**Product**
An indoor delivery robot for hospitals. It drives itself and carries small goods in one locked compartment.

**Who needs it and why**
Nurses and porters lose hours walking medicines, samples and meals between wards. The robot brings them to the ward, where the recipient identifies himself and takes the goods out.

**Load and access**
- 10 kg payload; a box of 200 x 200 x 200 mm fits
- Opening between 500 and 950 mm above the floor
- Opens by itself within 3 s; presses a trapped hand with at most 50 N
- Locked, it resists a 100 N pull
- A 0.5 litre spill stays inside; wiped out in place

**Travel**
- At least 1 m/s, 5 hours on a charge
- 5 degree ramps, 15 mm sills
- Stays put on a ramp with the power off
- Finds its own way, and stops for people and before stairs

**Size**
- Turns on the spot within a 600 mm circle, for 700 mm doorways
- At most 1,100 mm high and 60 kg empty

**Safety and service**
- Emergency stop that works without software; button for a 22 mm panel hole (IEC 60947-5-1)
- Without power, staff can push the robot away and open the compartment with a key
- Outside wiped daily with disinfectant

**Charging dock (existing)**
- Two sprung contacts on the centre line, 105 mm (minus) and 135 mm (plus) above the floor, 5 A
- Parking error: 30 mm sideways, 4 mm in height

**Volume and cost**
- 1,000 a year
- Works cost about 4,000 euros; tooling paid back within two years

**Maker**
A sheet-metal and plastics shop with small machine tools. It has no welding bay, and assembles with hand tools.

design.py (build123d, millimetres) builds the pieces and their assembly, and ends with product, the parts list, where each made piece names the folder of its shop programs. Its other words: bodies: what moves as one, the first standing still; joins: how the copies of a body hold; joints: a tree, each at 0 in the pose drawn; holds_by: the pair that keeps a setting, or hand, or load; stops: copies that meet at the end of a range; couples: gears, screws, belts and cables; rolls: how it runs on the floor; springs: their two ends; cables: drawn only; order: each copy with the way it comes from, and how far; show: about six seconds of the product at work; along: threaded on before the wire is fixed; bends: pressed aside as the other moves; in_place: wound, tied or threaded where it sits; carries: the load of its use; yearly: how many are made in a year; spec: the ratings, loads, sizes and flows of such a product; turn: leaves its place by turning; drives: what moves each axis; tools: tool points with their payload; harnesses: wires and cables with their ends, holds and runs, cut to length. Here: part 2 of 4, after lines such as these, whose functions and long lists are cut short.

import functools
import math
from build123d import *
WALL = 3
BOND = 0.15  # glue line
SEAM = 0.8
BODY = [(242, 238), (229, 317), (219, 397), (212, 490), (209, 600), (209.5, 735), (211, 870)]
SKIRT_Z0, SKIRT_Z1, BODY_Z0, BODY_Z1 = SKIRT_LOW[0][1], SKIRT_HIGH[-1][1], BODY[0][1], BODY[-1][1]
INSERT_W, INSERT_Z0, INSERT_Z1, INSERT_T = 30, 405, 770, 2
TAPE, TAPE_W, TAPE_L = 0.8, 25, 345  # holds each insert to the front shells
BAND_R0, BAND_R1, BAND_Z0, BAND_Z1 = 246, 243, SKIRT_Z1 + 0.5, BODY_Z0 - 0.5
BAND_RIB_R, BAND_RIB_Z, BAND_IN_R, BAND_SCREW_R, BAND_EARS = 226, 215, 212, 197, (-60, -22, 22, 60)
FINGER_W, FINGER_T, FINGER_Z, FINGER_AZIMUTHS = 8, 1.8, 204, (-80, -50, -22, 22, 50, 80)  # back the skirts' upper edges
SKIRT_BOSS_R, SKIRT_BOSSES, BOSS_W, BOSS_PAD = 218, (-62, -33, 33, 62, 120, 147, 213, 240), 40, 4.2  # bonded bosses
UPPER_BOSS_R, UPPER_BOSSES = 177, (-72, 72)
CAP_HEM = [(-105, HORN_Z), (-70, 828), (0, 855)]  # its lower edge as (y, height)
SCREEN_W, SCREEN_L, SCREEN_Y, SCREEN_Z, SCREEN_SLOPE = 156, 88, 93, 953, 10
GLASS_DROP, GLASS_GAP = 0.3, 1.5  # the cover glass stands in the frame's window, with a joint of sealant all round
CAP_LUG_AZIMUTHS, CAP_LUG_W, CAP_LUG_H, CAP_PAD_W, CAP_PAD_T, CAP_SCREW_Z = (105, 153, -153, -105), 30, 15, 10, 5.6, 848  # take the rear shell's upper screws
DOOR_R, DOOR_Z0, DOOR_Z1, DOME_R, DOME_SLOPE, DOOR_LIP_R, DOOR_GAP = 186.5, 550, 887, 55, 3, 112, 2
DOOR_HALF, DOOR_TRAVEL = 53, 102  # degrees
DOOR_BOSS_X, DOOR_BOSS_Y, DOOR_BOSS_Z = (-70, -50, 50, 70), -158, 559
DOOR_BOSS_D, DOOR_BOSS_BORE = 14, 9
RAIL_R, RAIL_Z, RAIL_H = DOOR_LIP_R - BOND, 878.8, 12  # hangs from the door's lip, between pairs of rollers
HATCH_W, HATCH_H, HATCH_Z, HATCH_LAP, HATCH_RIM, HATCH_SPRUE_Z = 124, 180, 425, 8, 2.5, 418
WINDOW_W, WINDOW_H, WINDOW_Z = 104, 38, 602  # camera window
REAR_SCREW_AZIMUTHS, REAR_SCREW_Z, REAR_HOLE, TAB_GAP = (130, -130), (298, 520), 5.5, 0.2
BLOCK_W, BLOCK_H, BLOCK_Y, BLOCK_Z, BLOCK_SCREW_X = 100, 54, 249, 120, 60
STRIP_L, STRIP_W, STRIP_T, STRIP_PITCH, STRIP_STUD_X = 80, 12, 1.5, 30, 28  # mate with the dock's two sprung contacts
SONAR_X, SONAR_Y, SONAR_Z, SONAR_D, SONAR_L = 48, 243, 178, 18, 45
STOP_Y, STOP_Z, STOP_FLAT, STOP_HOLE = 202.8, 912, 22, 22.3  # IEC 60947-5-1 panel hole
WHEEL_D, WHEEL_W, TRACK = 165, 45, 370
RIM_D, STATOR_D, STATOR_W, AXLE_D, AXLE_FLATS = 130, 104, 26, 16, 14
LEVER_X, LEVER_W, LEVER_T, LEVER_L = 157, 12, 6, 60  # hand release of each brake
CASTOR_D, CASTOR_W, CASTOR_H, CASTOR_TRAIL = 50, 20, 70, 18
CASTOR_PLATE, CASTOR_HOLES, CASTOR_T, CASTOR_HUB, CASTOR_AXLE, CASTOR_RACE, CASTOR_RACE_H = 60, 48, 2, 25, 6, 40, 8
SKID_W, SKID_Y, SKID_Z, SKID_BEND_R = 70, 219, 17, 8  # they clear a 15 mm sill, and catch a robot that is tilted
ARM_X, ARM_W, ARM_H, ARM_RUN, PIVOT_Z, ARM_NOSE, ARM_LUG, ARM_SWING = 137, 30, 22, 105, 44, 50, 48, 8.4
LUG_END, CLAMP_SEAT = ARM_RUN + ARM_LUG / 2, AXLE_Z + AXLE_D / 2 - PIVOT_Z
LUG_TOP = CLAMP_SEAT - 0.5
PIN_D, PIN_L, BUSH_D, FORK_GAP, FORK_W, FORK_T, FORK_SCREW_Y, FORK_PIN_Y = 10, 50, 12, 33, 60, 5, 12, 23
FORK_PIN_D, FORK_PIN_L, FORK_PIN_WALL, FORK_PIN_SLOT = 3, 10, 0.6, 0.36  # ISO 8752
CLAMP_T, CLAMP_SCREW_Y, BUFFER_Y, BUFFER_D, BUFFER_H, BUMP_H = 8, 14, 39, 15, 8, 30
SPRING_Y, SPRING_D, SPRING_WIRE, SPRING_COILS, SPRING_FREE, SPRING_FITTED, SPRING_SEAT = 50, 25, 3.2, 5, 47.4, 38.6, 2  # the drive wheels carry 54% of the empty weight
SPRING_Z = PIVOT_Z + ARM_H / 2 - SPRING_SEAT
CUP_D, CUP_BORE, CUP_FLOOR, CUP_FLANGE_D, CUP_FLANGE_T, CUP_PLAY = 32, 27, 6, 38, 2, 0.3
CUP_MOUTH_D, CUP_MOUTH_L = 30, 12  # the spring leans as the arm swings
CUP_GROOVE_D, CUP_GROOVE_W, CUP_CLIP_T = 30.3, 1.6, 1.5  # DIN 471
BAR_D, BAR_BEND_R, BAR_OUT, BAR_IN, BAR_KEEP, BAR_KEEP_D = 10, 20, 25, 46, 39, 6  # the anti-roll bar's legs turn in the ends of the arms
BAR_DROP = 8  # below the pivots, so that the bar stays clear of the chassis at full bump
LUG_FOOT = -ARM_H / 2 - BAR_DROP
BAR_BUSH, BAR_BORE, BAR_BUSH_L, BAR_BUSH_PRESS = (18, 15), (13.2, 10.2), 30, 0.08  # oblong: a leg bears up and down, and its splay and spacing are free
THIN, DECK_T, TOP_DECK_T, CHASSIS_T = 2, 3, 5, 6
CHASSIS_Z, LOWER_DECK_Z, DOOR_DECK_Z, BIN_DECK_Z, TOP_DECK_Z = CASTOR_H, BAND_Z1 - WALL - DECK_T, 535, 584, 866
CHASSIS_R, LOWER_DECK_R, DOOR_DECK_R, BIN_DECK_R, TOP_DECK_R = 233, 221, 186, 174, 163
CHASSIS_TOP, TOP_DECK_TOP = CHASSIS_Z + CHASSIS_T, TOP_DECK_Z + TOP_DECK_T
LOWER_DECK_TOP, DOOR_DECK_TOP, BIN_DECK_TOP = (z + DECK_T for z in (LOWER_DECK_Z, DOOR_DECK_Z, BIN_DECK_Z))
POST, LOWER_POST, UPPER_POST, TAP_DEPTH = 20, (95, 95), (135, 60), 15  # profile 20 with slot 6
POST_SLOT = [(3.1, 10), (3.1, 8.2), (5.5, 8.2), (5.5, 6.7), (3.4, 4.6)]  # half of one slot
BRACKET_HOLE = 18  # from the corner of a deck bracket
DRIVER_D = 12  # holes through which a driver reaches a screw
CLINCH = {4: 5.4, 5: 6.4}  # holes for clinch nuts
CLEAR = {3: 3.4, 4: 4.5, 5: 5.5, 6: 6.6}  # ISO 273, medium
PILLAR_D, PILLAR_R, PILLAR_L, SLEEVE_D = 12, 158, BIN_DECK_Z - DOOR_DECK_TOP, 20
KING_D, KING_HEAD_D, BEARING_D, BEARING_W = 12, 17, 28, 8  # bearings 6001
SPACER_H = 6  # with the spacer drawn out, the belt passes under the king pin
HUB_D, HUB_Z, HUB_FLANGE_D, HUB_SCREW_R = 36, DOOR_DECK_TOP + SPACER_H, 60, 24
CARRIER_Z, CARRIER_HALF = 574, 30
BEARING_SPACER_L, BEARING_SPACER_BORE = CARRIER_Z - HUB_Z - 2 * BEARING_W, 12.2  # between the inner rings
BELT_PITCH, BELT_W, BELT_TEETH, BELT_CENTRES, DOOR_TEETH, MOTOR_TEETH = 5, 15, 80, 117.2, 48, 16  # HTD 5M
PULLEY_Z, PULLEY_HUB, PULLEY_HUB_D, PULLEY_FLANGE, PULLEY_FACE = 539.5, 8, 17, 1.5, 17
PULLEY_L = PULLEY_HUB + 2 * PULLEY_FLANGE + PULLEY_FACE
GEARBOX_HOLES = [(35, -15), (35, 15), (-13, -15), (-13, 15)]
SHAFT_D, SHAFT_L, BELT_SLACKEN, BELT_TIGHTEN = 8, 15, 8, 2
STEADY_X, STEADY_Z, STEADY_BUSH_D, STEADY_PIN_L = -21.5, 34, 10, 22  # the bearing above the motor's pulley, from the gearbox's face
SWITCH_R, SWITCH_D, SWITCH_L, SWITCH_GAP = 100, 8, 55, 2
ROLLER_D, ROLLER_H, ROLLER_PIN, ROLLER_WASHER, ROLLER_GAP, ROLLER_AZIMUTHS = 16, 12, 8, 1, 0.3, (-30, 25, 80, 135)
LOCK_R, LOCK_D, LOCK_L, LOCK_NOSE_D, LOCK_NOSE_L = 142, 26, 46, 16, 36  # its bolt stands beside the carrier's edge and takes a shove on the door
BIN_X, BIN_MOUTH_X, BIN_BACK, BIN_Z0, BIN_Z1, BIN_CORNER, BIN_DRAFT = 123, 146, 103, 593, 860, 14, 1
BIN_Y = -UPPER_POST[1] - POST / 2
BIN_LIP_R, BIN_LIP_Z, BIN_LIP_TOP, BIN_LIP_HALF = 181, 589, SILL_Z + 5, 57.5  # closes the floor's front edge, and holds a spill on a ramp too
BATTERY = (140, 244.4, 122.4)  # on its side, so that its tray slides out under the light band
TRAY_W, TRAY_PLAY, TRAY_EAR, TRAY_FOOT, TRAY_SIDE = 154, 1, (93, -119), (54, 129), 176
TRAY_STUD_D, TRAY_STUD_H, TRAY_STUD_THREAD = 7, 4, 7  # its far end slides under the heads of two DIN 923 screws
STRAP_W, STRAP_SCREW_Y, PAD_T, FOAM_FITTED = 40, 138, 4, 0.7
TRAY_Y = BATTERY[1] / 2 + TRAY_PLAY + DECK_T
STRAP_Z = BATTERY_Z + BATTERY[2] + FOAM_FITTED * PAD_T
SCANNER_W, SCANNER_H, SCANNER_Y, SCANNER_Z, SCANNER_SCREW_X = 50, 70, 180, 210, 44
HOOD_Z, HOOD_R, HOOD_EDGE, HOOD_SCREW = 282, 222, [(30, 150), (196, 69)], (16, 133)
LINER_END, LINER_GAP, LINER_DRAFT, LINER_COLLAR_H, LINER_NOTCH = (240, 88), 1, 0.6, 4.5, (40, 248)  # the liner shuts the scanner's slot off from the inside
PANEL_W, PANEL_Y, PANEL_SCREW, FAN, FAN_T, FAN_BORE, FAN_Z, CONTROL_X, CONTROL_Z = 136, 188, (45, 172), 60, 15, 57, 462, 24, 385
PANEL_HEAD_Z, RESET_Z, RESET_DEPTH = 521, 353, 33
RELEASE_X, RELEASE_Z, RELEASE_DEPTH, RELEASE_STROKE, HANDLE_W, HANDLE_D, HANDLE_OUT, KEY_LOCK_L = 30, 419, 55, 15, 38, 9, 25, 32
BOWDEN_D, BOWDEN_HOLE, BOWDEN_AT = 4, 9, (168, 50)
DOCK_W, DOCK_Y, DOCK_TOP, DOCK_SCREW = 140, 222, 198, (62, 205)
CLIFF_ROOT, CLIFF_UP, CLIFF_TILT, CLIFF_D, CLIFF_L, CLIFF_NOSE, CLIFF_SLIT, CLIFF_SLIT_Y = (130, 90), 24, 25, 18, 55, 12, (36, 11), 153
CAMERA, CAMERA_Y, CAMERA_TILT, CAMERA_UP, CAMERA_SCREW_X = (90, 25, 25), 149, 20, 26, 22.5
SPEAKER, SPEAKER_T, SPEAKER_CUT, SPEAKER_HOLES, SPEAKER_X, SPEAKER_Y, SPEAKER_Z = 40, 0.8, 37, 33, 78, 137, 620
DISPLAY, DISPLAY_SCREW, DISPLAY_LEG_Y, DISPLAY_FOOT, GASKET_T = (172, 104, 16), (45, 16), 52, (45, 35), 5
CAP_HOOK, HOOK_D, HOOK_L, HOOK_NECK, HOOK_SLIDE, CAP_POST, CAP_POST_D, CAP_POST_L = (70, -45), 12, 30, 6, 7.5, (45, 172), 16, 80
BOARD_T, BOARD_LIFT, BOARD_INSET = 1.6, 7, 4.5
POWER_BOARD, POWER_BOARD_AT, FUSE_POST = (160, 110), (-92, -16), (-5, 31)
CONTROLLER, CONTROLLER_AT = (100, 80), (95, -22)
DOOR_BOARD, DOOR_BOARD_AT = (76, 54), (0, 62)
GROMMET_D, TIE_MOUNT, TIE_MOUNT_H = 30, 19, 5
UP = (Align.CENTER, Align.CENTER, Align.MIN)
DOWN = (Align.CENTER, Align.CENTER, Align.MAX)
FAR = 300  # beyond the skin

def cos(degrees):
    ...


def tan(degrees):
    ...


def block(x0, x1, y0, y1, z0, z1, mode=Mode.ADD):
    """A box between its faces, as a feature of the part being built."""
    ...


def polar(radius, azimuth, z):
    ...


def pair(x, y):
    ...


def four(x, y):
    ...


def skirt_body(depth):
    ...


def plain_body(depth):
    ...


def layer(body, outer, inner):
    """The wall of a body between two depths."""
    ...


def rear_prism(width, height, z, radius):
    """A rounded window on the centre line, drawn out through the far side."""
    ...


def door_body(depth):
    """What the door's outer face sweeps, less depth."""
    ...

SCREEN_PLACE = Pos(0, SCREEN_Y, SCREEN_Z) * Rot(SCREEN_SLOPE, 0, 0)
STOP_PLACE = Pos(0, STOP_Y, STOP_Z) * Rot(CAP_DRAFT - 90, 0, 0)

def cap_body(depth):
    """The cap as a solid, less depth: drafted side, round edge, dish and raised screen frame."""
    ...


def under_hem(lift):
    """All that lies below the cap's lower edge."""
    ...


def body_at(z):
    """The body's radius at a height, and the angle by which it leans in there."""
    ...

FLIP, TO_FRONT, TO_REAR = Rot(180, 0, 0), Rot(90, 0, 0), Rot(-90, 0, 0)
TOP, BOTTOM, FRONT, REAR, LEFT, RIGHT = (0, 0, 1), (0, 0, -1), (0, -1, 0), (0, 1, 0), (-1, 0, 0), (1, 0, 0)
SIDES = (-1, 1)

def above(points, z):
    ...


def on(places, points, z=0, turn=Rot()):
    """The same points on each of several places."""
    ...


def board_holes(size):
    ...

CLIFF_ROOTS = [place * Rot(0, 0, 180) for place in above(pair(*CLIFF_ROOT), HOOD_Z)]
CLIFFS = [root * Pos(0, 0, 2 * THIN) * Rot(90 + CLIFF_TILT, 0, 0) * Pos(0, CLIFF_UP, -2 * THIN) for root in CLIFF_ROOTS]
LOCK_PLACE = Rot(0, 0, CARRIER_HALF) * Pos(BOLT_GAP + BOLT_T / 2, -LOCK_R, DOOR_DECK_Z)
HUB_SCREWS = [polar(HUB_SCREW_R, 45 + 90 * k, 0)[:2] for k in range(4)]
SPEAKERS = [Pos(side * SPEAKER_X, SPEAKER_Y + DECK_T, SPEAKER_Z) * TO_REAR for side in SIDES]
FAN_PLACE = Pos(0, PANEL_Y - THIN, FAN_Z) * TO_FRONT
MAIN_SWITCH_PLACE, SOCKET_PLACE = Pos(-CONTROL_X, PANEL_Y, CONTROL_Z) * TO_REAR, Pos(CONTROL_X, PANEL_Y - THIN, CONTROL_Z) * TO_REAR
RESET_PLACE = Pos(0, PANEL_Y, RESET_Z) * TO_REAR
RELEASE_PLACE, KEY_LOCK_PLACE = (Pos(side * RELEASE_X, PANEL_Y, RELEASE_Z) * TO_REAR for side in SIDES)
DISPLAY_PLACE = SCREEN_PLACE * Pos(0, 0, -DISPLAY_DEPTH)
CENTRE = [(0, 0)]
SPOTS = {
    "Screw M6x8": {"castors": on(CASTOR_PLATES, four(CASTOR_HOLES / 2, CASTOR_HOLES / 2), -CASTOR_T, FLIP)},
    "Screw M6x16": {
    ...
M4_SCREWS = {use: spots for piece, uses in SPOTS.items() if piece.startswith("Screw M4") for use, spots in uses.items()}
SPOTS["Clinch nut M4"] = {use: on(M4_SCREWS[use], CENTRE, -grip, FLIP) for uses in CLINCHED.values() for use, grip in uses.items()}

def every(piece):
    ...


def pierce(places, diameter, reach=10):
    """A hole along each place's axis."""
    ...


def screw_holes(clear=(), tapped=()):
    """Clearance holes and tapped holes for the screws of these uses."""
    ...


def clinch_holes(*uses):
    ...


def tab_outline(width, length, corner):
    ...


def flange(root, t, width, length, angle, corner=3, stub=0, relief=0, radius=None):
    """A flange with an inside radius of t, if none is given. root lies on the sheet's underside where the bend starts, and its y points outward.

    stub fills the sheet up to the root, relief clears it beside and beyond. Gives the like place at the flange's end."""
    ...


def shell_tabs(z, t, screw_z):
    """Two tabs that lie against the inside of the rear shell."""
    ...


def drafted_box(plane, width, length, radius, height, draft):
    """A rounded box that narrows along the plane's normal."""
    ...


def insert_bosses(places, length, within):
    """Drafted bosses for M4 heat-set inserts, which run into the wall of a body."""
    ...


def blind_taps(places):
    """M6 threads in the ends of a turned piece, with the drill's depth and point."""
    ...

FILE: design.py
def screen_window():
    return drafted_box(Plane(SCREEN_PLACE * Pos(0, 0, -WALL - 1)), SCREEN_W + 2 * GLASS_GAP - 1, SCREEN_L + 2 * GLASS_GAP - 1, 2, WALL + 2, -SCREEN_SLOPE - 2)


def cap_lug():
    """A tab that hangs from the hem, with a pad on which the rear shell is screwed down."""
    pad, hem = body_at(CAP_SCREW_Z)[0] - WALL - TAB_GAP, CAP_HEM[-1][1]
    with BuildPart() as lug:
        for width, depth in ((CAP_LUG_W, WALL), (CAP_PAD_W, CAP_PAD_T)):
            with BuildSketch(Plane.XY.offset(hem + 2)):
                with Locations((0, CAP_PAD_T - 0.1 - pad)):
                    Rectangle(width, depth, align=(Align.CENTER, Align.MAX))
            extrude(amount=-CAP_LUG_H - 2, taper=0.7)
    return lug.part


def cap_moulding():
    with BuildPart() as cap:
        add(layer(cap_body, 0, WALL))
        add(under_hem(0), mode=Mode.SUBTRACT)
        add(door_body(-DOOR_GAP), mode=Mode.SUBTRACT)  # arch over the door
        add(screen_window(), mode=Mode.SUBTRACT)
        add(insert_bosses(SPOTS["Insert M4"]["cap"], 25, cap_body(WALL / 2)))
        add([Rot(0, 0, azimuth) * cap_lug() for azimuth in CAP_LUG_AZIMUTHS])
        pierce([STOP_PLACE], STOP_HOLE)
    return cap.part


def make_top_cap():
    with BuildPart() as cap:
        add(cap_moulding())
        pierce(SPOTS["Insert M4"]["lugs"], 5)
    return cap.part


DOOR_BOSSES = [Pos(x, DOOR_BOSS_Y, DOOR_BOSS_Z) * TO_FRONT for x in DOOR_BOSS_X]


def door_wells(diameter, start):
    """Drafted pins from the carrier's tabs out through the door's hidden foot."""
    with BuildPart() as wells:
        with Locations(*on(DOOR_BOSSES, CENTRE, start)):
            Cone(diameter / 2, diameter / 2 + 30 * tan(1), 30, align=UP)
    return wells.part


def make_door():
    with BuildPart() as door:
        add(layer(door_body, 0, WALL))
        with BuildSketch(Plane.XY.offset(DOOR_Z0)):
            Polygon((0, 0), *[polar(2 * FAR, side * DOOR_HALF, 0)[:2] for side in SIDES], align=None)
            Circle(DOOR_LIP_R, mode=Mode.SUBTRACT)
        extrude(amount=2 * FAR, mode=Mode.INTERSECT)
        add(door_wells(DOOR_BOSS_D, 0) & door_body(WALL / 2))
        add(door_wells(DOOR_BOSS_BORE, WALL), mode=Mode.SUBTRACT)
        screw_holes(clear=["door"])
    return door.part


def make_slot_liner():
    """Floor and back wall of the scanner's slot. The floor lies on the light band and sheds liquid over its rim; a collar stands round the scanner."""
    floor, top, hole = BAND_Z1 + WALL, HOOD_Z - LINER_GAP / 2, SCANNER_W + 2 * LINER_GAP
    half = [*HOOD_EDGE, LINER_END]
    back = [(-x, y) for x, y in half[::-1]] + half
    with BuildPart() as liner:
        with BuildSketch(Plane.XY.offset(floor)) as wall:
            with BuildLine():
                FilletPolyline(*back, radius=8)
                offset(amount=WALL / 2)
            make_face()
        extrude(amount=top - floor, taper=LINER_DRAFT)
        with BuildSketch(Plane.XY.offset(BAND_Z1)):
            add(wall.sketch_local)
            Polygon(*back, *pair(LINER_END[0], FAR)[::-1], align=None)
        extrude(amount=WALL)
        add(drafted_box(Plane((0, SCANNER_Y - 1, floor)), hole + 5, hole + 7, 5, LINER_COLLAR_H, 1))
        add(drafted_box(Plane((0, SCANNER_Y - 1, BAND_Z1)), hole, hole + 2, 2.5, 2 * LINER_COLLAR_H, -1), mode=Mode.SUBTRACT)
        add(drafted_box(Plane((0, HOOD_EDGE[0][1], LINER_NOTCH[1])), LINER_NOTCH[0], 12, 1, 40, -1), mode=Mode.SUBTRACT)  # the scanner's two plugs
        add(turned([(0, BAND_Z1), *[(body_at(max(z, BODY_Z0 + 1))[0] - WALL - LINER_GAP, z) for z in (BAND_Z1, HOOD_Z)], (0, HOOD_Z)]), mode=Mode.INTERSECT)
        pierce(M4_SCREWS["slot liner"], REAR_HOLE)
    return liner.part


def make_side_insert():
    with BuildPart() as insert:
        add(layer(plain_body, -INSERT_T - TAPE, -TAPE))
        with BuildSketch(Plane.YZ):
            with Locations((0, (INSERT_Z0 + INSERT_Z1) / 2)):
                SlotOverall(INSERT_Z1 - INSERT_Z0, INSERT_W, rotation=90)
        extrude(amount=FAR, mode=Mode.INTERSECT)
    return insert.part


def band_finger():
    """A rib inside the light band that runs on down behind the skirt."""
    back, face = BAND_R0 - WALL - FINGER_W, BAND_R0 - WALL - 0.2
    with BuildPart() as finger:
        with BuildSketch(Plane.XZ):
            Polygon((back + 2, FINGER_Z), (face - 0.2, FINGER_Z), (face, BAND_Z0 + 0.5), (face + 1, BAND_Z0 + 0.5), (BAND_R1 - 2, BAND_Z1 - 1), (back, BAND_Z1 - 1), align=None)
        extrude(amount=FINGER_T, both=True)
        with BuildSketch(Plane.YZ):  # draft
            Polygon(*pair(FINGER_T / 3, FINGER_Z), *pair(FINGER_T / 2, BAND_Z1)[::-1], align=None)
        extrude(amount=FAR, mode=Mode.INTERSECT)
    return finger.part


def make_light_band():
    """Half of the diffuser: a channel, open below, whose inner rib carries the LED strip."""
    web = BAND_Z1 - WALL
    with BuildPart() as band:
        with BuildSketch(Plane.YZ):
            Polygon((BAND_IN_R, web), (BAND_RIB_R - 2.6, web), (BAND_RIB_R - 2.3, BAND_RIB_Z), (BAND_RIB_R - 0.3, BAND_RIB_Z), (BAND_RIB_R, web), (BAND_R1 - 2.7, web),
                    (BAND_R0 - WALL, BAND_Z0), (BAND_R0, BAND_Z0), (BAND_R1, BAND_Z1), (BAND_IN_R, BAND_Z1), align=None)
        revolve(axis=Axis.Z)
        block(-FAR, FAR, -FAR, -SEAM / 2, 0, BODY_Z1, Mode.INTERSECT)
        with BuildSketch(Plane.XY.offset(web)):  # ears
            with Locations(*[Pos(polar(BAND_SCREW_R, azimuth, 0)) * Rot(0, 0, azimuth - 90) for azimuth in BAND_EARS]):
                with Locations((8, 0)):
                    SlotCenterToCenter(16, 18)
                Circle(2.75, mode=Mode.SUBTRACT)
        extrude(amount=WALL)
        for azimuth in FINGER_AZIMUTHS:
            add(Rot(0, 0, azimuth - 90) * band_finger())
    return band.part


def bonded_boss(body, place, skin_r, screw_r, height):
    """A ledge with a screw hole and two gussets, on a pad that is bonded inside a shell. The ledge seats on place."""
    back = skin_r - BOSS_PAD
    with BuildPart() as boss:
        with BuildSketch(Plane.YZ):  # pad
            Trapezoid(BOSS_W, height, 87, align=(Align.CENTER, Align.MIN))
        extrude(amount=FAR)
        Cone(back, back + height * tan(1), height, rotation=(0, 0, 180), align=UP, mode=Mode.SUBTRACT)
        with BuildSketch():  # ledge
            with Locations((screw_r - 8, 0)):
                RectangleRounded(80, 26, 6, align=(Align.MIN, Align.CENTER))
            with Locations((screw_r, 0)):
                SlotCenterToCenter(2, 5, mode=Mode.SUBTRACT)
        extrude(amount=WALL)
        for y in (-9, 9):  # gussets
            for z, reach, thick in ((WALL, 13, 2.2), (height - 1, 1, 1.7)):
                with BuildSketch(Plane.XY.offset(z)):
                    with Locations((back + 0.6, y)):
                        Rectangle(reach + 0.6, thick, align=(Align.MAX, Align.CENTER))
            loft(ruled=True)
        add(place.inverse() * body(WALL + BOND), mode=Mode.INTERSECT)
    return boss.part


SKIRT_BOSS_SEAT, LOWER_BOSS_SEAT, UPPER_BOSS_SEAT = Pos(0, 0, CHASSIS_Z) * FLIP, Pos(0, 0, BAND_Z1), Pos(0, 0, DOOR_DECK_TOP)


def make_skirt_boss():
    return bonded_boss(skirt_body, SKIRT_BOSS_SEAT, CHASSIS_R + 5, SKIRT_BOSS_R, 11)


def make_lower_boss():
    return bonded_boss(plain_body, LOWER_BOSS_SEAT, BODY[0][0] - WALL, BAND_SCREW_R, 16)


def make_upper_boss():
    return bonded_boss(plain_body, UPPER_BOSS_SEAT, body_at(DOOR_DECK_TOP)[0] - WALL + 0.5, UPPER_BOSS_R, 22)


@functools.cache
def bin_body(depth):
    """The bin as a solid, less depth: a tub between the posts, and a wider mouth in front of them."""
    middle, height = (BIN_Z0 + BIN_Z1) / 2, BIN_Z1 - BIN_Z0 - 2 * depth
    with BuildPart() as body:
        with BuildSketch(Plane((0, BIN_Y - depth, middle), (1, 0, 0), (0, 1, 0))):
            RectangleRounded(2 * (BIN_X - depth), height, BIN_CORNER - depth)
        extrude(amount=BIN_BACK - BIN_Y, taper=BIN_DRAFT)
        fillet(body.edges().group_by(Axis.Y)[-1], 9 - depth)
        with BuildSketch(Plane((0, BIN_Y - depth, middle), (1, 0, 0), (0, -1, 0))):
            RectangleRounded(2 * (BIN_MOUTH_X - depth), height, BIN_CORNER - depth)
        extrude(amount=140 + depth, taper=-BIN_DRAFT)
    return body.part


def make_bin():
    with BuildPart() as tub:
        add(layer(bin_body, 0, WALL))
        add(door_body(2 * WALL), mode=Mode.INTERSECT)
        add(make_ring(2 * (BIN_LIP_R - WALL - BOND), 2 * FAR, BIN_LIP_Z, BIN_LIP_TOP + BOND), mode=Mode.SUBTRACT)  # seat of the lip
        with Locations(*SPOTS["Screw M5x8"]["bin"]):
            Cylinder(3.1, 8, mode=Mode.SUBTRACT)
    return tub.part


def arc_strip(outline, half):
    """A (radius, height) outline, swept to half degrees on each side of the front."""
    with BuildPart() as strip:
        with BuildSketch(Plane(Rot(0, 0, -90 - half) * TO_FRONT)):
            Polygon(*outline, align=None)
        revolve(axis=Axis.Z, revolution_arc=2 * half)
    return strip.part


def make_bin_lip():
    """A strip, bent hot and solvent-welded across the bin's mouth: the floor becomes a tray."""
    return arc_strip([(BIN_LIP_R - WALL, BIN_LIP_Z), (BIN_LIP_R, BIN_LIP_Z), (BIN_LIP_R, BIN_LIP_TOP), (BIN_LIP_R - WALL, BIN_LIP_TOP)], BIN_LIP_HALF)


def make_door_rail():
    """A strip, bent hot and solvent-welded to the door's lip. The rollers hold it from both sides, so they set the door's lean, and the carrier's bends don't."""
    return arc_strip([(RAIL_R - WALL, RAIL_Z), (RAIL_R, RAIL_Z), (RAIL_R, RAIL_Z + RAIL_H), (RAIL_R - WALL, RAIL_Z + RAIL_H)], DOOR_HALF)


@functools.cache
def hatch_pocket(depth):
    reach = 50
    return drafted_box(Plane((0, PANEL_Y + depth + reach, HATCH_Z), (1, 0, 0), (0, -1, 0)), HATCH_W - 2 * depth, HATCH_H - 2 * depth, 15 - depth, reach, 3)


def make_hatch():
    """A sunk service cover with the fan's vents; main switch, charge socket, reset button, brake handle and key lock stand through its floor."""
    with BuildPart() as hatch:
        add(layer(plain_body, -HATCH_RIM - BOND, -BOND))
        add(rear_prism(HATCH_W + 2 * HATCH_LAP, HATCH_H + 2 * HATCH_LAP, HATCH_Z, 22), mode=Mode.INTERSECT)
        add(hatch_pocket(0) & plain_body(-HATCH_RIM / 2))
        add(hatch_pocket(WALL), mode=Mode.SUBTRACT)
        with BuildSketch(Plane.XZ.offset(-PANEL_Y)):
            with Locations((0, FAN_Z)):
                with GridLocations(31, 10, 2, 6):
                    SlotOverall(27, 5)
            with Locations((-CONTROL_X, CONTROL_Z)):
                RectangleRounded(29, 36, 2)
            with Locations((CONTROL_X, CONTROL_Z)):
                Circle(13)
            with Locations((0, RESET_Z), (RELEASE_X, RELEASE_Z)):
                Circle(10)
            with Locations((-RELEASE_X, RELEASE_Z)):
                SlotOverall(HANDLE_W + 5, 20)
        extrude(amount=-WALL, mode=Mode.SUBTRACT)
        screw_holes(clear=["hatch"])
    return hatch.part


def make_camera_window():
    with BuildPart() as window:
        add(layer(plain_body, -2 - BOND, -BOND))
        add(rear_prism(WINDOW_W + 14, WINDOW_H + 14, WINDOW_Z, 19), mode=Mode.INTERSECT)
    return window.part


def make_contact_block():
    depth = BLOCK_Y - DOCK_Y
    with BuildPart() as holder:
        add(drafted_box(Plane.XY, BLOCK_W + 1, BLOCK_H + 1, 6, depth, 1))
        with BuildSketch():  # ears
            SlotCenterToCenter(2 * BLOCK_SCREW_X, 18)
            with Locations(*pair(BLOCK_SCREW_X, 0)):
                Circle(CLEAR[4] / 2, mode=Mode.SUBTRACT)
        extrude(amount=WALL)
        add(drafted_box(Plane.XY, BLOCK_W - 4, BLOCK_H - 4, 3.5, depth - WALL, 1), mode=Mode.SUBTRACT)
        pierce(above(four(STRIP_STUD_X, STRIP_PITCH / 2), depth), CLEAR[3])
    return holder.part


# ---------------------------------------------------------------- sheet metal
def make_chassis():
    with BuildPart() as chassis:
        with BuildSketch(Plane.XY.offset(CHASSIS_Z)) as plate:
            Circle(CHASSIS_R)
            with Locations(*pair(TRACK / 2 - WHEEL_W / 2 + 46, 0)):
                RectangleRounded(100, WHEEL_D + 17, 6, mode=Mode.SUBTRACT)  # wheels
                RectangleRounded(270, ARM_LUG + 17, 6, mode=Mode.SUBTRACT)  # axle clamps and motor leads
            fillet(plate.vertices().group_by(lambda corner: round(abs(corner.X)))[-1], 4)
        extrude(amount=CHASSIS_T)
        for turn in (0, 180):  # skids
            flange(Rot(0, 0, turn) * Pos(0, SKID_Y - SKID_BEND_R - CHASSIS_T, CHASSIS_Z), CHASSIS_T, SKID_W, CHASSIS_Z - SKID_BEND_R - SKID_Z, -90, corner=6, relief=CHASSIS_T, radius=SKID_BEND_R)
        fillet(chassis.edges().filter_by(Axis.Z).group_by(lambda corner: round(abs(corner.center().Y)))[-1], 4)
        screw_holes(clear=["lower posts", "pivot brackets"], tapped=["castors", "tray", "dock bracket", "front skirt", "rear skirt"])
        pierce(every("Buffer"), 4)
        pierce(every("Tray stud"), 5)
        pierce(every("Bracket pin"), FORK_PIN_D, 15)
        pierce(every("Cup clip"), CUP_D + CUP_PLAY)
    return chassis.part


FORK_BASE = CHASSIS_Z - FORK_T - PIVOT_Z


def make_pivot_bracket():
    with BuildPart() as bracket:
        block(FORK_T - FORK_GAP / 2, FORK_GAP / 2 - FORK_T, -FORK_W / 2, FORK_W / 2, FORK_BASE, FORK_BASE + FORK_T)
        for side in SIDES:
            flange(Pos(side * (FORK_GAP / 2 - FORK_T), 0, FORK_BASE) * Rot(0, 0, -side * 90), FORK_T, FORK_W, FORK_BASE - FORK_T + ARM_H / 2, -90, corner=10)
        pierce(above([(0, side * FORK_SCREW_Y) for side in SIDES], FORK_BASE), 5)
        pierce(above([(0, side * FORK_PIN_Y) for side in SIDES], FORK_BASE), FORK_PIN_D)
        pierce([Rot(0, 90, 0)], PIN_D, PIN_L)
    return bracket.part


def make_axle_clamp():
    with BuildPart() as clamp:
        with BuildSketch():
            RectangleRounded(ARM_W, ARM_LUG, 3)
            with GridLocations(0, 2 * CLAMP_SCREW_Y, 1, 2):
                Circle(CLEAR[6] / 2, mode=Mode.SUBTRACT)
        extrude(amount=CLAMP_T)
    return clamp.part


def make_battery_tray():
    end, edge = TRAY_Y - 2 * DECK_T, BATTERY[0] / 2 + TRAY_PLAY - DECK_T
    wall = STRAP_Z - CHASSIS_TOP - 4 * DECK_T
    with BuildPart() as tray:
        with BuildSketch(Plane.XY.offset(CHASSIS_TOP)):
            with Locations((0, TRAY_EAR[1])):
                RectangleRounded(2 * edge, TRAY_FOOT[1] + 6 - TRAY_EAR[1], 5, align=(Align.CENTER, Align.MIN))
                RectangleRounded(TRAY_W + 12, 26, 5, align=(Align.CENTER, Align.MIN))
                RectangleRounded(2 * TRAY_EAR[0] + 22, 24, 5)
            with Locations(*pair(*TRAY_FOOT)):  # flared slots for the studs
                Circle(TRAY_STUD_D / 2 + 0.25, mode=Mode.SUBTRACT)
                Polygon(*pair(TRAY_STUD_D / 2 + 0.25, 0), *pair(TRAY_STUD_D / 2 + 2, 8)[::-1], align=None, mode=Mode.SUBTRACT)
        extrude(amount=DECK_T)
        front = flange(Pos(0, -end, CHASSIS_TOP) * Rot(0, 0, 180), DECK_T, TRAY_W, wall - 8, 90, relief=3)
        flange(front * Pos(0, 8, 0), DECK_T, STRAP_W, 18, -90, stub=8)
        rear = flange(Pos(0, end, CHASSIS_TOP), DECK_T, STRAP_W, wall, 90, corner=0, relief=3)
        flange(rear, DECK_T, STRAP_W, 18, -90)
        for side in SIDES:
            flange(Rot(0, 0, side * 90) * Pos(0, edge, CHASSIS_TOP), DECK_T, TRAY_SIDE, 16, 90)
        screw_holes(clear=["tray"])
        clinch_holes("strap")
        pierce(every("Drive stud"), 4)
    return tray.part


def make_battery_strap():
    with BuildPart() as strap:
        with BuildSketch():
            RectangleRounded(STRAP_W, 2 * STRAP_SCREW_Y + 16, 3)
            with GridLocations(0, 2 * STRAP_SCREW_Y, 1, 2):
                SlotCenterToCenter(2, 5, rotation=90, mode=Mode.SUBTRACT)
        extrude(amount=THIN)
    return strap.part


def make_deck_bracket():
    """Its long leg stands on the chassis, and so sets the height of the lower deck."""
    with BuildPart() as bracket:
        extrude(Pos(2 * DECK_T, 0, -DECK_T) * Rot(0, 0, -90) * tab_outline(POST, 22, 3), amount=DECK_T)
        flange(Pos(2 * DECK_T, 0, -DECK_T) * Rot(0, 0, 90), DECK_T, POST, LOWER_DECK_Z - 2 * DECK_T - CHASSIS_TOP, -90)
        pierce([Pos(BRACKET_HOLE, 0, 0)], CLINCH[5])
        pierce([Pos(0, 0, -BRACKET_HOLE) * Rot(0, 90, 0)], CLEAR[5])
    return bracket.part


def make_dock_bracket():
    root = Pos(0, DOCK_Y - 2 * THIN, CHASSIS_TOP)
    with BuildPart() as bracket:
        extrude(root * Rot(0, 0, 180) * tab_outline(DOCK_W, 20, 3), amount=THIN)
        flange(root, THIN, DOCK_W, DOCK_TOP - CHASSIS_TOP - 2 * THIN, 90)
        add(rear_prism(STRIP_L, BLOCK_H - 8, BLOCK_Z, 4), mode=Mode.SUBTRACT)
        pierce(SPOTS["Sensor nut"]["over"], SONAR_D + 0.4)
        screw_holes(clear=["dock bracket"])
        clinch_holes("contact block")
    return bracket.part


def make_lower_deck():
    with BuildPart() as deck:
        with BuildSketch(Plane.XY.offset(LOWER_DECK_Z)):
            Circle(LOWER_DECK_R)
            with Locations(*four(*LOWER_POST)):
                RectangleRounded(POST + 2, POST + 2, 1.5, mode=Mode.SUBTRACT)
            with Locations((0, SCANNER_Y)):
                RectangleRounded(SCANNER_W + 4, SCANNER_W + 4, 4, mode=Mode.SUBTRACT)
            with Locations((0, 75)):  # cooling air from below
                with GridLocations(16, 0, 7, 1):
                    SlotOverall(50, 8, rotation=90, mode=Mode.SUBTRACT)
        extrude(amount=DECK_T)
        screw_holes(clear=["lower deck", "scanner bracket"])
        pierce(above(pair(*TRAY_EAR), LOWER_DECK_Z), DRIVER_D)
        clinch_holes("light band", "lower bosses", "slot liner", "hood")
        pierce(SPOTS["Board standoff"]["lower boards"], 4.2)
        pierce(SPOTS["Grommet"]["lower deck"], GROMMET_D)
        pierce(every("Small grommet"), BOWDEN_HOLE)
    return deck.part


def make_scanner_bracket():
    edge, z = SCANNER_W / 2 + 4, SCANNER_Z - THIN
    with BuildPart() as bracket:
        block(-edge, edge, SCANNER_Y - SCANNER_W / 2, SCANNER_Y + SCANNER_W / 2, z, SCANNER_Z)
        for side in SIDES:
            top = flange(Pos(side * edge, SCANNER_Y, z) * Rot(0, 0, -side * 90), THIN, SCANNER_W, LOWER_DECK_Z - z - 4 * THIN, 90, corner=0)
            flange(top, THIN, SCANNER_W, 17, -90)
        screw_holes(clear=["scanner"])
        clinch_holes("scanner bracket")
    return bracket.part


def make_scanner_hood():
    """The roof of the scanner's slot, with a leg behind the scanner, and a tab and a slit for each cliff sensor."""
    inner, outer = (Vector(point) for point in HOOD_EDGE)
    beyond = outer + (outer - inner)
    with BuildPart() as hood:
        with BuildSketch(Plane.XY.offset(HOOD_Z)) as roof:
            with Locations((0, -THIN)):  # it covers the liner's wall
                Polygon((-beyond.X, beyond.Y), *pair(inner.X, inner.Y), (beyond.X, beyond.Y), *pair(beyond.X, FAR)[::-1], align=None)
            Circle(HOOD_R, mode=Mode.INTERSECT)
            fillet(roof.vertices().group_by(Axis.Y)[0], 4)
            with Locations(*pair(CLIFF_ROOT[0], CLIFF_SLIT_Y)):
                SlotOverall(*CLIFF_SLIT, rotation=90, mode=Mode.SUBTRACT)
        extrude(amount=THIN)
        for root in CLIFF_ROOTS:
            flange(root, THIN, CLIFF_D + 10, CLIFF_UP + 14, 90 + CLIFF_TILT, stub=20)
        pierce(CLIFFS, CLIFF_D + 0.4, 5)
        foot = flange(Pos(0, inner.Y - THIN - 1, HOOD_Z) * Rot(0, 0, 180), THIN, 52, HOOD_Z - LOWER_DECK_TOP - 3 * THIN, -90, corner=0, stub=2)
        flange(foot, THIN, 52, 18, 90)
        add(rear_prism(40, 18, SCANNER_Z + 48, 6), mode=Mode.SUBTRACT)  # the scanner's two plugs
        shell_tabs(HOOD_Z, THIN, REAR_SCREW_Z[0])
        screw_holes(clear=["hood"])
        clinch_holes("panel foot", "rear shell, low")
    return hood.part


def make_service_panel():
    root = Pos(0, PANEL_Y, HOOD_Z + 3 * THIN) * TO_FRONT
    with BuildPart() as panel:
        extrude(root * tab_outline(PANEL_W, PANEL_HEAD_Z + 9 - root.position.Z, 3), amount=THIN)
        flange(root * Rot(0, 0, 180), THIN, PANEL_W, 20, 90)
        with BuildSketch(*[Plane(spot) for spot in M4_SCREWS["panel head"]]):  # slots take up the height of the stack
            SlotCenterToCenter(3, CLEAR[4], rotation=90)
        extrude(amount=-THIN, mode=Mode.SUBTRACT)
        pierce([FAN_PLACE], FAN_BORE)
        pierce([SOCKET_PLACE, RESET_PLACE, RELEASE_PLACE, KEY_LOCK_PLACE], 16.2)
        pierce([Pos(0, PANEL_Y, HATCH_SPRUE_Z) * TO_REAR], 9)  # clears the hatch's sprue mark
        with Locations(MAIN_SWITCH_PLACE):
            Box(22.2, 30.4, 10, mode=Mode.SUBTRACT)
        pierce(every("Fan stud"), 4)
        screw_holes(clear=["panel foot"])
        clinch_holes("hatch")
    return panel.part

def make_door_deck():
    with BuildPart() as deck:
        with BuildSketch(Plane.XY.offset(DOOR_DECK_Z)):
            Circle(DOOR_DECK_R)
            with Locations(((BELT_SLACKEN - BELT_TIGHTEN) / 2 - BELT_CENTRES, 0)):  # slots for the motor
                SlotCenterToCenter(BELT_SLACKEN + BELT_TIGHTEN, 14, mode=Mode.SUBTRACT)
                with Locations(*GEARBOX_HOLES):
                    SlotCenterToCenter(BELT_SLACKEN + BELT_TIGHTEN, CLEAR[4], mode=Mode.SUBTRACT)
        extrude(amount=DECK_T)
        shell_tabs(DOOR_DECK_Z, DECK_T, REAR_SCREW_Z[1])
        flange(Pos(0, PANEL_Y - THIN - 2 * DECK_T, DOOR_DECK_Z), DECK_T, 2 * PANEL_SCREW[0] + 20, DOOR_DECK_Z - DECK_T - PANEL_HEAD_Z + 8, -90, stub=6, relief=3)
        screw_holes(clear=["door deck", "pillars", "king pin"])
        clinch_holes("panel head", "upper bosses", "rear shell, high")
        pierce(SPOTS["Board standoff"]["door board"], 4.2)
        pierce(SPOTS["Switch nut"]["over"], SWITCH_D + 0.4)
        pierce([LOCK_PLACE], LOCK_NOSE_D + 0.2)
        pierce(SPOTS["Grommet"]["door deck"], GROMMET_D)
    return deck.part


def make_pulley_bracket():
    """Bears the far end of the motor's pulley, and slides with the motor."""
    root = Pos(STEADY_X, 0, DECK_T) * Rot(0, 0, 90)
    with BuildPart() as bracket:
        extrude(root * Rot(0, 0, 180) * tab_outline(44, 15, 3), amount=DECK_T)
        pierce([Pos()], PULLEY_HUB_D + 3)
        top = flange(root, DECK_T, 44, STEADY_Z - 4 * DECK_T - 4, 90)
        flange(top * Pos(0, 4, 0), DECK_T, 20, 10 - STEADY_X, 90, corner=6, stub=4)
        pierce(above(GEARBOX_HOLES[2:], 0), CLEAR[4] + 0.3)
        pierce([Pos(0, 0, STEADY_Z)], STEADY_BUSH_D)
    return bracket.part


def make_door_carrier():
    """Steel, which the end switches sense."""
    root = -DOOR_BOSS_Y - 2 * DECK_T
    with BuildPart() as carrier:
        with BuildSketch(Plane.XY.offset(CARRIER_Z)):
            Polygon((0, 0), *pair((root - 4) * tan(CARRIER_HALF), 4 - root), align=None)
            Circle(HUB_FLANGE_D / 2 + 25)
            Circle(HUB_D / 2 + 0.15, mode=Mode.SUBTRACT)
            with Locations((0, -110)):
                Circle(24, mode=Mode.SUBTRACT)
        extrude(amount=DECK_T)
        for x in (sum(DOOR_BOSS_X[:2]) / 2, sum(DOOR_BOSS_X[2:]) / 2):
            flange(Pos(x, -root, CARRIER_Z) * Rot(0, 0, 180), DECK_T, 36, 21, -90, stub=5)
        screw_holes(clear=["carrier"])
        clinch_holes("door")
    return carrier.part


def make_bin_deck():
    with BuildPart() as deck:
        with BuildSketch(Plane.XY.offset(BIN_DECK_Z)):
            Circle(BIN_DECK_R)
            with Locations((0, SPEAKER_Y - 2 * DECK_T)):
                Rectangle(2 * FAR, FAR, align=(Align.CENTER, Align.MIN), mode=Mode.SUBTRACT)
            with Locations(*[polar(UPPER_BOSS_R, azimuth, 0) for azimuth in UPPER_BOSSES]):
                Circle(DRIVER_D, mode=Mode.SUBTRACT)
        extrude(amount=DECK_T)
        flange(Pos(0, CAMERA_Y, BIN_DECK_Z), DECK_T, 70, CAMERA_UP + 12, 90 - CAMERA_TILT, stub=25)
        for side in SIDES:
            flange(Pos(side * SPEAKER_X, SPEAKER_Y - DECK_T, BIN_DECK_Z), DECK_T, SPEAKER + 6, SPEAKER_Z - BIN_DECK_Z + 17, 90, stub=5)
        screw_holes(clear=["bin deck", "upper posts", "camera"], tapped=["speakers"])
        pierce(SPEAKERS, SPEAKER_CUT)
        pierce(SPOTS["Grommet"]["bin deck"], GROMMET_D)
    return deck.part


def make_top_deck():
    x, y = CAP_POST
    with BuildPart() as deck:
        with BuildSketch(Plane.XY.offset(TOP_DECK_Z)):
            Circle(TOP_DECK_R)
            RectangleRounded(2 * x + 22, y + 11, 10, align=(Align.CENTER, Align.MIN))
            with Locations(*pair(*CAP_HOOK)):  # keyholes
                with Locations((0, 0.25 - HOOK_SLIDE / 2)):
                    SlotCenterToCenter(HOOK_SLIDE + 0.5, HOOK_NECK + 0.7, rotation=90, mode=Mode.SUBTRACT)
                with Locations((0, -HOOK_SLIDE)):
                    Circle(HOOK_D / 2 + 0.5, mode=Mode.SUBTRACT)
        extrude(amount=TOP_DECK_T)
        screw_holes(clear=["top deck", "cap"])
        clinch_holes("screen bracket")
        pierce(SPOTS["Clinch nut M5"]["rollers"], CLINCH[5])
        pierce(every("Top grommet"), GROMMET_D)
    return deck.part


def make_screen_bracket():
    width, root = 2 * DISPLAY_SCREW[0] + 20, Pos(0, DISPLAY_LEG_Y - 2 * DECK_T, TOP_DECK_TOP)
    seat = DISPLAY_PLACE.position
    knee = seat.Z + (DISPLAY_LEG_Y + DECK_T - seat.Y) * tan(SCREEN_SLOPE) - 2 * DECK_T / cos(SCREEN_SLOPE)
    with BuildPart() as bracket:
        extrude(root * Rot(0, 0, 180) * tab_outline(width, 22, 3), amount=DECK_T)
        top = flange(root, DECK_T, width, knee - TOP_DECK_TOP - 2 * DECK_T, 90, corner=0)
        flange(top, DECK_T, width, 66, SCREEN_SLOPE - 90)
        screw_holes(clear=["screen bracket", "touch panel"])
    return bracket.part


def make_charging_strip():
    with BuildPart() as strip:
        with BuildSketch():
            RectangleRounded(STRIP_L, STRIP_W, 3)
            with Locations(*pair(STRIP_STUD_X, 0)):
                Circle(1.5, mode=Mode.SUBTRACT)
        extrude(amount=STRIP_T)
    return strip.part


# ---------------------------------------------------------------- foam
def make_battery_pad():
    with BuildPart() as pad:
        with BuildSketch():
            RectangleRounded(STRAP_W, 220, 3)
        extrude(amount=PAD_T)
    return pad.part


def make_bin_pad():
    with BuildPart() as pad:
        with BuildSketch():
            RectangleRounded(180, 70, 3)
        extrude(amount=10)
    return pad.part


def make_screen_gasket():
    with BuildPart() as gasket:
        with BuildSketch():
            RectangleRounded(*DISPLAY[:2], 4)
            RectangleRounded(SCREEN_W + 2, SCREEN_L + 2, 2, mode=Mode.SUBTRACT)
        extrude(amount=GASKET_T)
    return gasket.part


# ---------------------------------------------------------------- profiles, milled and turned pieces
def post_outline():
    side = [(9, 10), *POST_SLOT, *[(-x, y) for x, y in POST_SLOT[::-1]], (-9, 10)]
    return [(x * c - y * s, x * s + y * c) for c, s in ((1, 0), (0, 1), (-1, 0), (0, -1)) for x, y in side]


def post(length):
    with BuildPart() as profile:
        with BuildSketch():
            Polygon(*post_outline(), align=None)
            Circle(2.5, mode=Mode.SUBTRACT)
        extrude(amount=length)
        pierce([Pos(), Pos(0, 0, length)], 6, TAP_DEPTH)
    return profile.part


def make_lower_post():
    return post(DOOR_DECK_Z - CHASSIS_TOP)


def make_upper_post():
    return post(TOP_DECK_Z - BIN_DECK_TOP)


def arm_outline():
    """The arm from the side, about its pivot; the slot takes the flats of the motor's axle."""
    top, start = ARM_H / 2, LUG_END - ARM_LUG
    with BuildSketch() as outline:
        Polygon((-ARM_NOSE, top), (-ARM_NOSE, -top), (SPRING_Y, -top), (start, LUG_FOOT), (LUG_END, LUG_FOOT), (LUG_END, LUG_TOP), (start, LUG_TOP), (start, top), align=None)
        fillet([outline.vertices().sort_by_distance(corner)[0] for corner in ((-ARM_NOSE, -top), (SPRING_Y, -top), (start, top))], 6.5)
        with Locations((ARM_RUN, CLAMP_SEAT - AXLE_D)):
            RectangleRounded(AXLE_FLATS + 0.1, 40, 4.1, align=(Align.CENTER, Align.MIN), mode=Mode.SUBTRACT)
    return outline.sketch


BAR_SOCKET_D, BAR_SOCKET_L = BAR_D + 3, BAR_IN + 3


def make_suspension_arm():
    with BuildPart() as arm:
        extrude(Plane.YZ * arm_outline(), amount=ARM_W / 2, both=True)
        pierce([Rot(0, 90, 0)], BUSH_D, ARM_W)
        chamfer(arm.edges().filter_by(GeomType.CIRCLE).filter_by(lambda edge: abs(edge.radius - BUSH_D / 2) < 0.01), 0.5)
        with Locations((0, SPRING_Y, ARM_H / 2)):
            Cylinder(SPRING_D / 2 + 0.5, SPRING_SEAT, align=DOWN, mode=Mode.SUBTRACT)
        blind_taps(above([(0, ARM_RUN + side * CLAMP_SCREW_Y) for side in SIDES], LUG_TOP))
        with BuildSketch(Plane.XZ.offset(-LUG_END)):  # socket of the anti-roll bar
            with Locations((0, -BAR_DROP)):
                SlotOverall(*BAR_BUSH)
        extrude(amount=BAR_BUSH_L, mode=Mode.SUBTRACT)
        with Locations(Pos(0, LUG_END, -BAR_DROP) * TO_REAR):
            Cylinder(BAR_SOCKET_D / 2, BAR_SOCKET_L, align=DOWN, mode=Mode.SUBTRACT)
        pierce([Pos(0, LUG_END - BAR_KEEP, LUG_FOOT)], 4)
    return arm.part


def make_bar_bush():
    with BuildPart() as bush:
        with BuildSketch():
            SlotOverall(*(size + BAR_BUSH_PRESS for size in BAR_BUSH))
        extrude(amount=BAR_BUSH_L)
        chamfer(bush.edges().group_by(Axis.Z)[-1], 0.5)
        with BuildSketch():
            SlotOverall(*BAR_BORE)
        extrude(amount=BAR_BUSH_L, mode=Mode.SUBTRACT)
    return bush.part


def make_anti_roll_bar():
    """The tip of a screw stands loosely in the hole of each leg, and keeps it in its socket."""
    leg = BAR_OUT + BAR_IN
    with BuildPart() as bar:
        with BuildLine():
            FilletPolyline((-ARM_X, leg), *pair(ARM_X, 0), (ARM_X, leg), radius=BAR_BEND_R)
        with BuildSketch(Plane((-ARM_X, leg, 0), z_dir=FRONT)):
            Circle(BAR_D / 2)
        sweep()
        chamfer(bar.faces().filter_by(GeomType.PLANE).edges(), 0.5)
        pierce(above(pair(ARM_X, BAR_OUT + BAR_KEEP), 0), BAR_KEEP_D)
    return bar.part


def turned(outline):
    """A (radius, z) outline, revolved."""
    with BuildPart() as piece:
        with BuildSketch(Plane.XZ):
            Polygon(*outline, align=None)
        revolve(axis=Axis.Z)
    return piece.part


PIN_GROOVE = FORK_GAP / 2 + FORK_T + 0.25


def make_pivot_pin():
    with BuildPart() as pin:
        Cylinder(PIN_D / 2 - 0.02, PIN_L)
        chamfer(pin.edges().filter_by(GeomType.CIRCLE), 0.5)
        with BuildSketch(Plane.XY.offset(PIN_GROOVE), Plane.XY.offset(-PIN_GROOVE - 1.1)):  # grooves to DIN 6799
            Circle(PIN_D)
            Circle(4, mode=Mode.SUBTRACT)
        extrude(amount=1.1, mode=Mode.SUBTRACT)
    return pin.part


HOOK_GROOVE, HOOK_HEAD, HOOK_LEAD_IN, HOOK_STUD = TOP_DECK_T + 0.4, 2.5, 1, 6.5


def make_cap_hook():
    """Its shoulder is wider than the keyhole: it stands on the deck with its neck at the right height."""
    neck, head, foot = HOOK_NECK / 2, HOOK_D / 2, -HOOK_GROOVE - HOOK_HEAD
    with BuildPart() as hook:
        add(turned([(0, foot), (head, foot), (head, -HOOK_GROOVE - HOOK_LEAD_IN), (head - HOOK_LEAD_IN, -HOOK_GROOVE), (neck, -HOOK_GROOVE), (neck, 0), (0, 0)]))
        Cylinder(CAP_POST_D / 2, HOOK_L, align=UP)
        Cylinder(2, HOOK_L + HOOK_STUD, align=UP)
        ends = hook.edges().filter_by(GeomType.CIRCLE).group_by(Axis.Z)
        chamfer(ends[0] + ends[-1], 0.5)
        add(make_ring(3, 4, HOOK_L, HOOK_L + 1.5), mode=Mode.SUBTRACT)  # thread relief
    return hook.part


def make_cap_post():
    """Takes a blow on the stop button."""
    with BuildPart() as cap_post:
        Cylinder(CAP_POST_D / 2, CAP_POST_L, align=UP)
        Cylinder(2, CAP_POST_L + HOOK_STUD, align=UP)
        chamfer(cap_post.edges().group_by(Axis.Z)[-1], 0.5)
        add(make_ring(3, 4, CAP_POST_L, CAP_POST_L + 1.5), mode=Mode.SUBTRACT)  # thread relief
        blind_taps([FLIP])
    return cap_post.part


CUP_SEAT, CUP_GROOVE_Z = SPRING_Z + SPRING_FITTED - CHASSIS_Z, CHASSIS_T + CUP_PLAY


def make_spring_cup():
    """It stands up through the chassis, with its flange below; the bump buffer hangs in its floor."""
    with BuildPart() as cup:
        Cylinder(CUP_D / 2, CUP_SEAT + CUP_FLOOR, align=UP)
        chamfer(cup.edges().group_by(Axis.Z)[-1], 1)
        Cylinder(CUP_FLANGE_D / 2, CUP_FLANGE_T, align=DOWN)
        add(make_ring(0, CUP_BORE, -CUP_FLANGE_T, CUP_SEAT), mode=Mode.SUBTRACT)
        with Locations((0, 0, -CUP_FLANGE_T)):
            Cone(CUP_MOUTH_D / 2, CUP_BORE / 2, CUP_MOUTH_L, align=UP, mode=Mode.SUBTRACT)
        add(make_ring(CUP_GROOVE_D, CUP_D, CUP_GROOVE_Z, CUP_GROOVE_Z + CUP_GROOVE_W), mode=Mode.SUBTRACT)
        Hole(2)
    return cup.part


def make_spring():
    """The room that its coils take"""
    with BuildPart() as spring:
        Cylinder(SPRING_D / 2, SPRING_FITTED, align=UP)
        Hole(SPRING_D / 2 - SPRING_WIRE)
    return spring.part


KING_L, KING_SEAT, KING_SEAT_D = BIN_DECK_Z - HUB_Z, CARRIER_Z + 0.2 - HUB_Z, KING_D - 0.01  # seat g6: the pin slips through the inner rings


def make_king_pin():
    with BuildPart() as pin:
        Cylinder(KING_SEAT_D / 2, KING_SEAT, align=UP)
        add(make_ring(0, KING_HEAD_D, KING_SEAT, KING_L))
        chamfer(pin.edges().group_by(Axis.Z)[0], 0.5)
        Hole(2.5)
        pierce([Pos(), Pos(0, 0, KING_L)], 6, TAP_DEPTH)
    return pin.part


def make_king_pin_spacer():
    with BuildPart() as spacer:
        Cylinder(KING_HEAD_D / 2, SPACER_H, align=UP)
        Hole(CLEAR[6] / 2)
    return spacer.part


def make_bearing_spacer():
    with BuildPart() as spacer:
        Cylinder(KING_HEAD_D / 2, BEARING_SPACER_L, align=UP)
        Hole(BEARING_SPACER_BORE / 2)
    return spacer.part


def make_deck_pillar():
    with BuildPart() as pillar:
        Cylinder(PILLAR_D / 2, PILLAR_L, align=UP)
        chamfer(pillar.edges().filter_by(GeomType.CIRCLE), 0.5)
        blind_taps([FLIP, Pos(0, 0, PILLAR_L)])
    return pillar.part


HUB_L, HUB_PILOT = CARRIER_Z + DECK_T - HUB_Z, PULLEY_Z + PULLEY_L - HUB_Z
HUB_SEATS = (BEARING_W, CARRIER_Z - BEARING_W - HUB_Z)
HUB_BORE, HUB_SEAT_D = 24, BEARING_D - 0.02  # seats N7


def make_door_hub():
    with BuildPart() as hub:
        Cylinder(HUB_D / 2 - 0.02, HUB_L, align=UP)
        with Locations((0, 0, HUB_PILOT)):
            Cylinder(HUB_FLANGE_D / 2, CARRIER_Z - HUB_Z - HUB_PILOT, align=UP)
        Hole(HUB_BORE / 2)
        Cylinder(HUB_SEAT_D / 2, HUB_SEATS[0], align=UP, mode=Mode.SUBTRACT)
        with Locations((0, 0, HUB_SEATS[1])):
            Cylinder(HUB_SEAT_D / 2, HUB_L, align=UP, mode=Mode.SUBTRACT)
        ends = hub.edges().filter_by(GeomType.CIRCLE).group_by(Axis.Z)
        chamfer(ends[0] + ends[-1], 0.5)
        with Locations(*HUB_SCREWS):
            Hole(CLEAR[4] / 2)
    return hub.part


def make_guide_roller():
    with BuildPart() as roller:
        Cylinder(ROLLER_D / 2, ROLLER_H, align=UP)
        chamfer(roller.edges().group_by(Axis.Z)[-1], 0.5)
        with Locations((0, 0, ROLLER_H)):
            CounterBoreHole(3.05, 5.5, ROLLER_H - ROLLER_PIN + 0.3)
    return roller.part


# ---------------------------------------------------------------- boards
def bare_board(size):
    with BuildPart() as board:
        with BuildSketch():
            RectangleRounded(*size, 2)
            with Locations(*board_holes(size)):
                Circle(1.6, mode=Mode.SUBTRACT)
        extrude(amount=BOARD_T)
    return board.part


def make_power_board():
    return bare_board(POWER_BOARD)


def make_controller_board():
    return bare_board(CONTROLLER)


def make_door_board():
    return bare_board(DOOR_BOARD)


# ---------------------------------------------------------------- standard parts
def hexagon(across, height):
    with BuildPart() as prism:
        with BuildSketch():
            RegularPolygon(across / 2, 6, major_radius=False)
        extrude(amount=height)
    return prism.part


def make_screw(d, length):
    """ISO 7380."""
    head, height, key = {3: (5.7, 1.65, 2), 4: (7.6, 2.2, 2.5), 5: (9.5, 2.75, 3), 6: (10.5, 3.3, 4)}[d]
    with BuildPart() as screw:
        add(turned([(0, -length), (0.4 * d, -length), (d / 2, 0.1 * d - length), (d / 2, 0), (head / 2, 0), (head / 2, 0.15 * height), (0.42 * head, 0.55 * height), (0.65 * key, height), (0, height)]))
        add(Pos(0, 0, 0.35 * height) * hexagon(key, height), mode=Mode.SUBTRACT)
    return screw.part


def make_set_screw():
    with BuildPart() as screw:
        add(turned([(0, -4), (1.25, -4), (2, -3.25), (2, 0), (0, 0)]))
        add(Pos(0, 0, -1.5) * hexagon(2, 1.5), mode=Mode.SUBTRACT)
    return screw.part


def make_roller_screw():
    with BuildPart() as screw:
        add(turned([(0, -9.5), (2.5, -9.5), (2.5, -2.4), (1.93, -2.4), (1.93, 0), (2.99, 0), (2.99, ROLLER_PIN), (5, ROLLER_PIN), (5, ROLLER_PIN + 4.5), (0, ROLLER_PIN + 4.5)]))
        add(Pos(0, 0, ROLLER_PIN + 2) * hexagon(3, 3), mode=Mode.SUBTRACT)
    return screw.part


def make_spring_pin():
    with BuildPart() as pin:
        Cylinder(FORK_PIN_D / 2, FORK_PIN_L, align=DOWN)
        chamfer(pin.edges().filter_by(GeomType.CIRCLE), FORK_PIN_WALL, FORK_PIN_WALL / 2)
        Cylinder(FORK_PIN_D / 2 - FORK_PIN_WALL, FORK_PIN_L, align=DOWN, mode=Mode.SUBTRACT)
        with Locations((0, -FORK_PIN_D / 2)):
            Box(FORK_PIN_SLOT, FORK_PIN_D, FORK_PIN_L, align=DOWN, mode=Mode.SUBTRACT)
    return pin.part


def make_tray_stud():
    with BuildPart() as screw:
        add(make_flanged_ring(0, 5, TRAY_STUD_THREAD, TRAY_STUD_D, TRAY_STUD_H))
        add(make_ring(0, 11, TRAY_STUD_H, TRAY_STUD_H + 2.7))
        block(-6, 6, -0.6, 0.6, TRAY_STUD_H + 1.4, TRAY_STUD_H + 3, Mode.SUBTRACT)
    return screw.part


def make_nut(d, across, height, collar=0):
    with BuildPart() as nut:
        add(hexagon(across, height))
        if collar:
            Cylinder(0.45 * across, height + collar, align=UP)
        Hole(d / 2)
    return nut.part


def make_ring(bore, outside, z0, z1):
    return turned([(bore / 2, z0), (outside / 2, z0), (outside / 2, z1), (bore / 2, z1)])


def make_flanged_ring(bore, shank, depth, flange_d, height):
    return turned([(bore / 2, -depth), (shank / 2, -depth), (shank / 2, 0), (flange_d / 2, 0), (flange_d / 2, height), (bore / 2, height)])


def make_slot_nut():
    """Without the sprung ball that keeps it in its place"""
    with BuildPart() as nut:
        with BuildSketch(Plane.XZ):
            half = [(3.3, -5), (5.1, -3.2), (5.1, -1.8), (2.9, -1.8), (2.9, -0.6)]
            Polygon(*half, *[(-x, z) for x, z in half[::-1]], align=None)
        extrude(amount=5, both=True)
        Hole(2.5)
    return nut.part


def make_pin_clip():
    with BuildPart() as clip:
        with BuildSketch():
            Circle(8)
            Circle(4, mode=Mode.SUBTRACT)
            Rectangle(10, 6.6, align=(Align.MIN, Align.CENTER), mode=Mode.SUBTRACT)
        extrude(amount=1)
    return clip.part


def make_cup_clip():
    """Without its lugs"""
    with BuildPart() as clip:
        with BuildSketch():
            with Locations((0, 0.7)):
                Circle(CUP_GROOVE_D / 2 + 2.9)
            Circle(CUP_GROOVE_D / 2, mode=Mode.SUBTRACT)
            Rectangle(4.7, CUP_D, align=(Align.CENTER, Align.MAX), mode=Mode.SUBTRACT)
        extrude(amount=CUP_CLIP_T)
    return clip.part


def make_tie_mount():
    with BuildPart() as mount:
        Box(TIE_MOUNT, TIE_MOUNT, 1.5, align=UP)
        Box(10, 5, TIE_MOUNT_H, align=UP)
        block(-2.8, 2.8, -3, 3, 1.5, 3.7, Mode.SUBTRACT)
    return mount.part


def make_grommet(t, hole=GROMMET_D, wall=3):
    """Its lower lip is tapered, to be pushed through the hole."""
    r = hole / 2
    return turned([(r - wall, -2.2), (r - 0.5, -2.2), (r + 1.5, 0), (r, 0), (r, t), (r + wall + 0.5, t), (r + wall + 0.5, t + 2.2), (r - wall, t + 2.2)])


# ---------------------------------------------------------------- bought units
AXLE_SHOULDER, AXLE_END = ARM_X + ARM_W / 2 - TRACK / 2, ARM_X - ARM_W / 2 - TRACK / 2


def make_hub_motor_stator():
    """Windings, encoder, brake and its release lever as one"""
    with BuildPart() as stator:
        add(make_ring(0, AXLE_D, AXLE_END, WHEEL_W / 2 - 3))
        Cylinder(STATOR_D / 2, STATOR_W)
        with BuildSketch(Plane.XY.offset(LEVER_X - TRACK / 2)):  # lever and cable stop
            Circle(AXLE_D / 2 + 4)
            Rectangle(LEVER_L, LEVER_W, align=(Align.MAX, Align.CENTER))
        extrude(amount=LEVER_T / 2, both=True)
        for side in SIDES:  # flats
            block(-AXLE_D, AXLE_D, side * AXLE_FLATS / 2, side * AXLE_D, AXLE_END, AXLE_SHOULDER, Mode.SUBTRACT)
    return stator.part


def make_hub_motor_rotor():
    with BuildPart() as rotor:
        Cylinder(RIM_D / 2, WHEEL_W)
        Cylinder(STATOR_D / 2 + 0.5, STATOR_W + 0.4, mode=Mode.SUBTRACT)
        add(make_ring(0, AXLE_D + 0.1, -WHEEL_W, WHEEL_W / 2 - 2.5), mode=Mode.SUBTRACT)
    return rotor.part


def make_tyre():
    with BuildPart() as tyre:
        Cylinder(WHEEL_D / 2, WHEEL_W)
        fillet(tyre.edges().filter_by(GeomType.CIRCLE), 10)
        Hole(RIM_D / 2)
    return tyre.part


CASTOR_AXLE_PLACE = Pos(-CASTOR_TRAIL, 0, CASTOR_D / 2 - CASTOR_H) * TO_FRONT


def make_castor_plate():
    crown = CASTOR_RACE_H + 2 * CASTOR_T + 0.2
    with BuildPart() as plate:
        with BuildSketch():
            RectangleRounded(CASTOR_PLATE, CASTOR_PLATE, 5)
            with GridLocations(CASTOR_HOLES, CASTOR_HOLES, 2, 2):
                Circle(3.1, mode=Mode.SUBTRACT)
        extrude(amount=-CASTOR_T)
        add(turned([(0, -crown - 1.8), (3.6, -crown - 1.8), (5.8, -crown), (4, -crown), (4, -5.9), (18.4, -5.9), (14.4, -CASTOR_T), (0, -CASTOR_T)]))  # upper race and king pin
    return plate.part
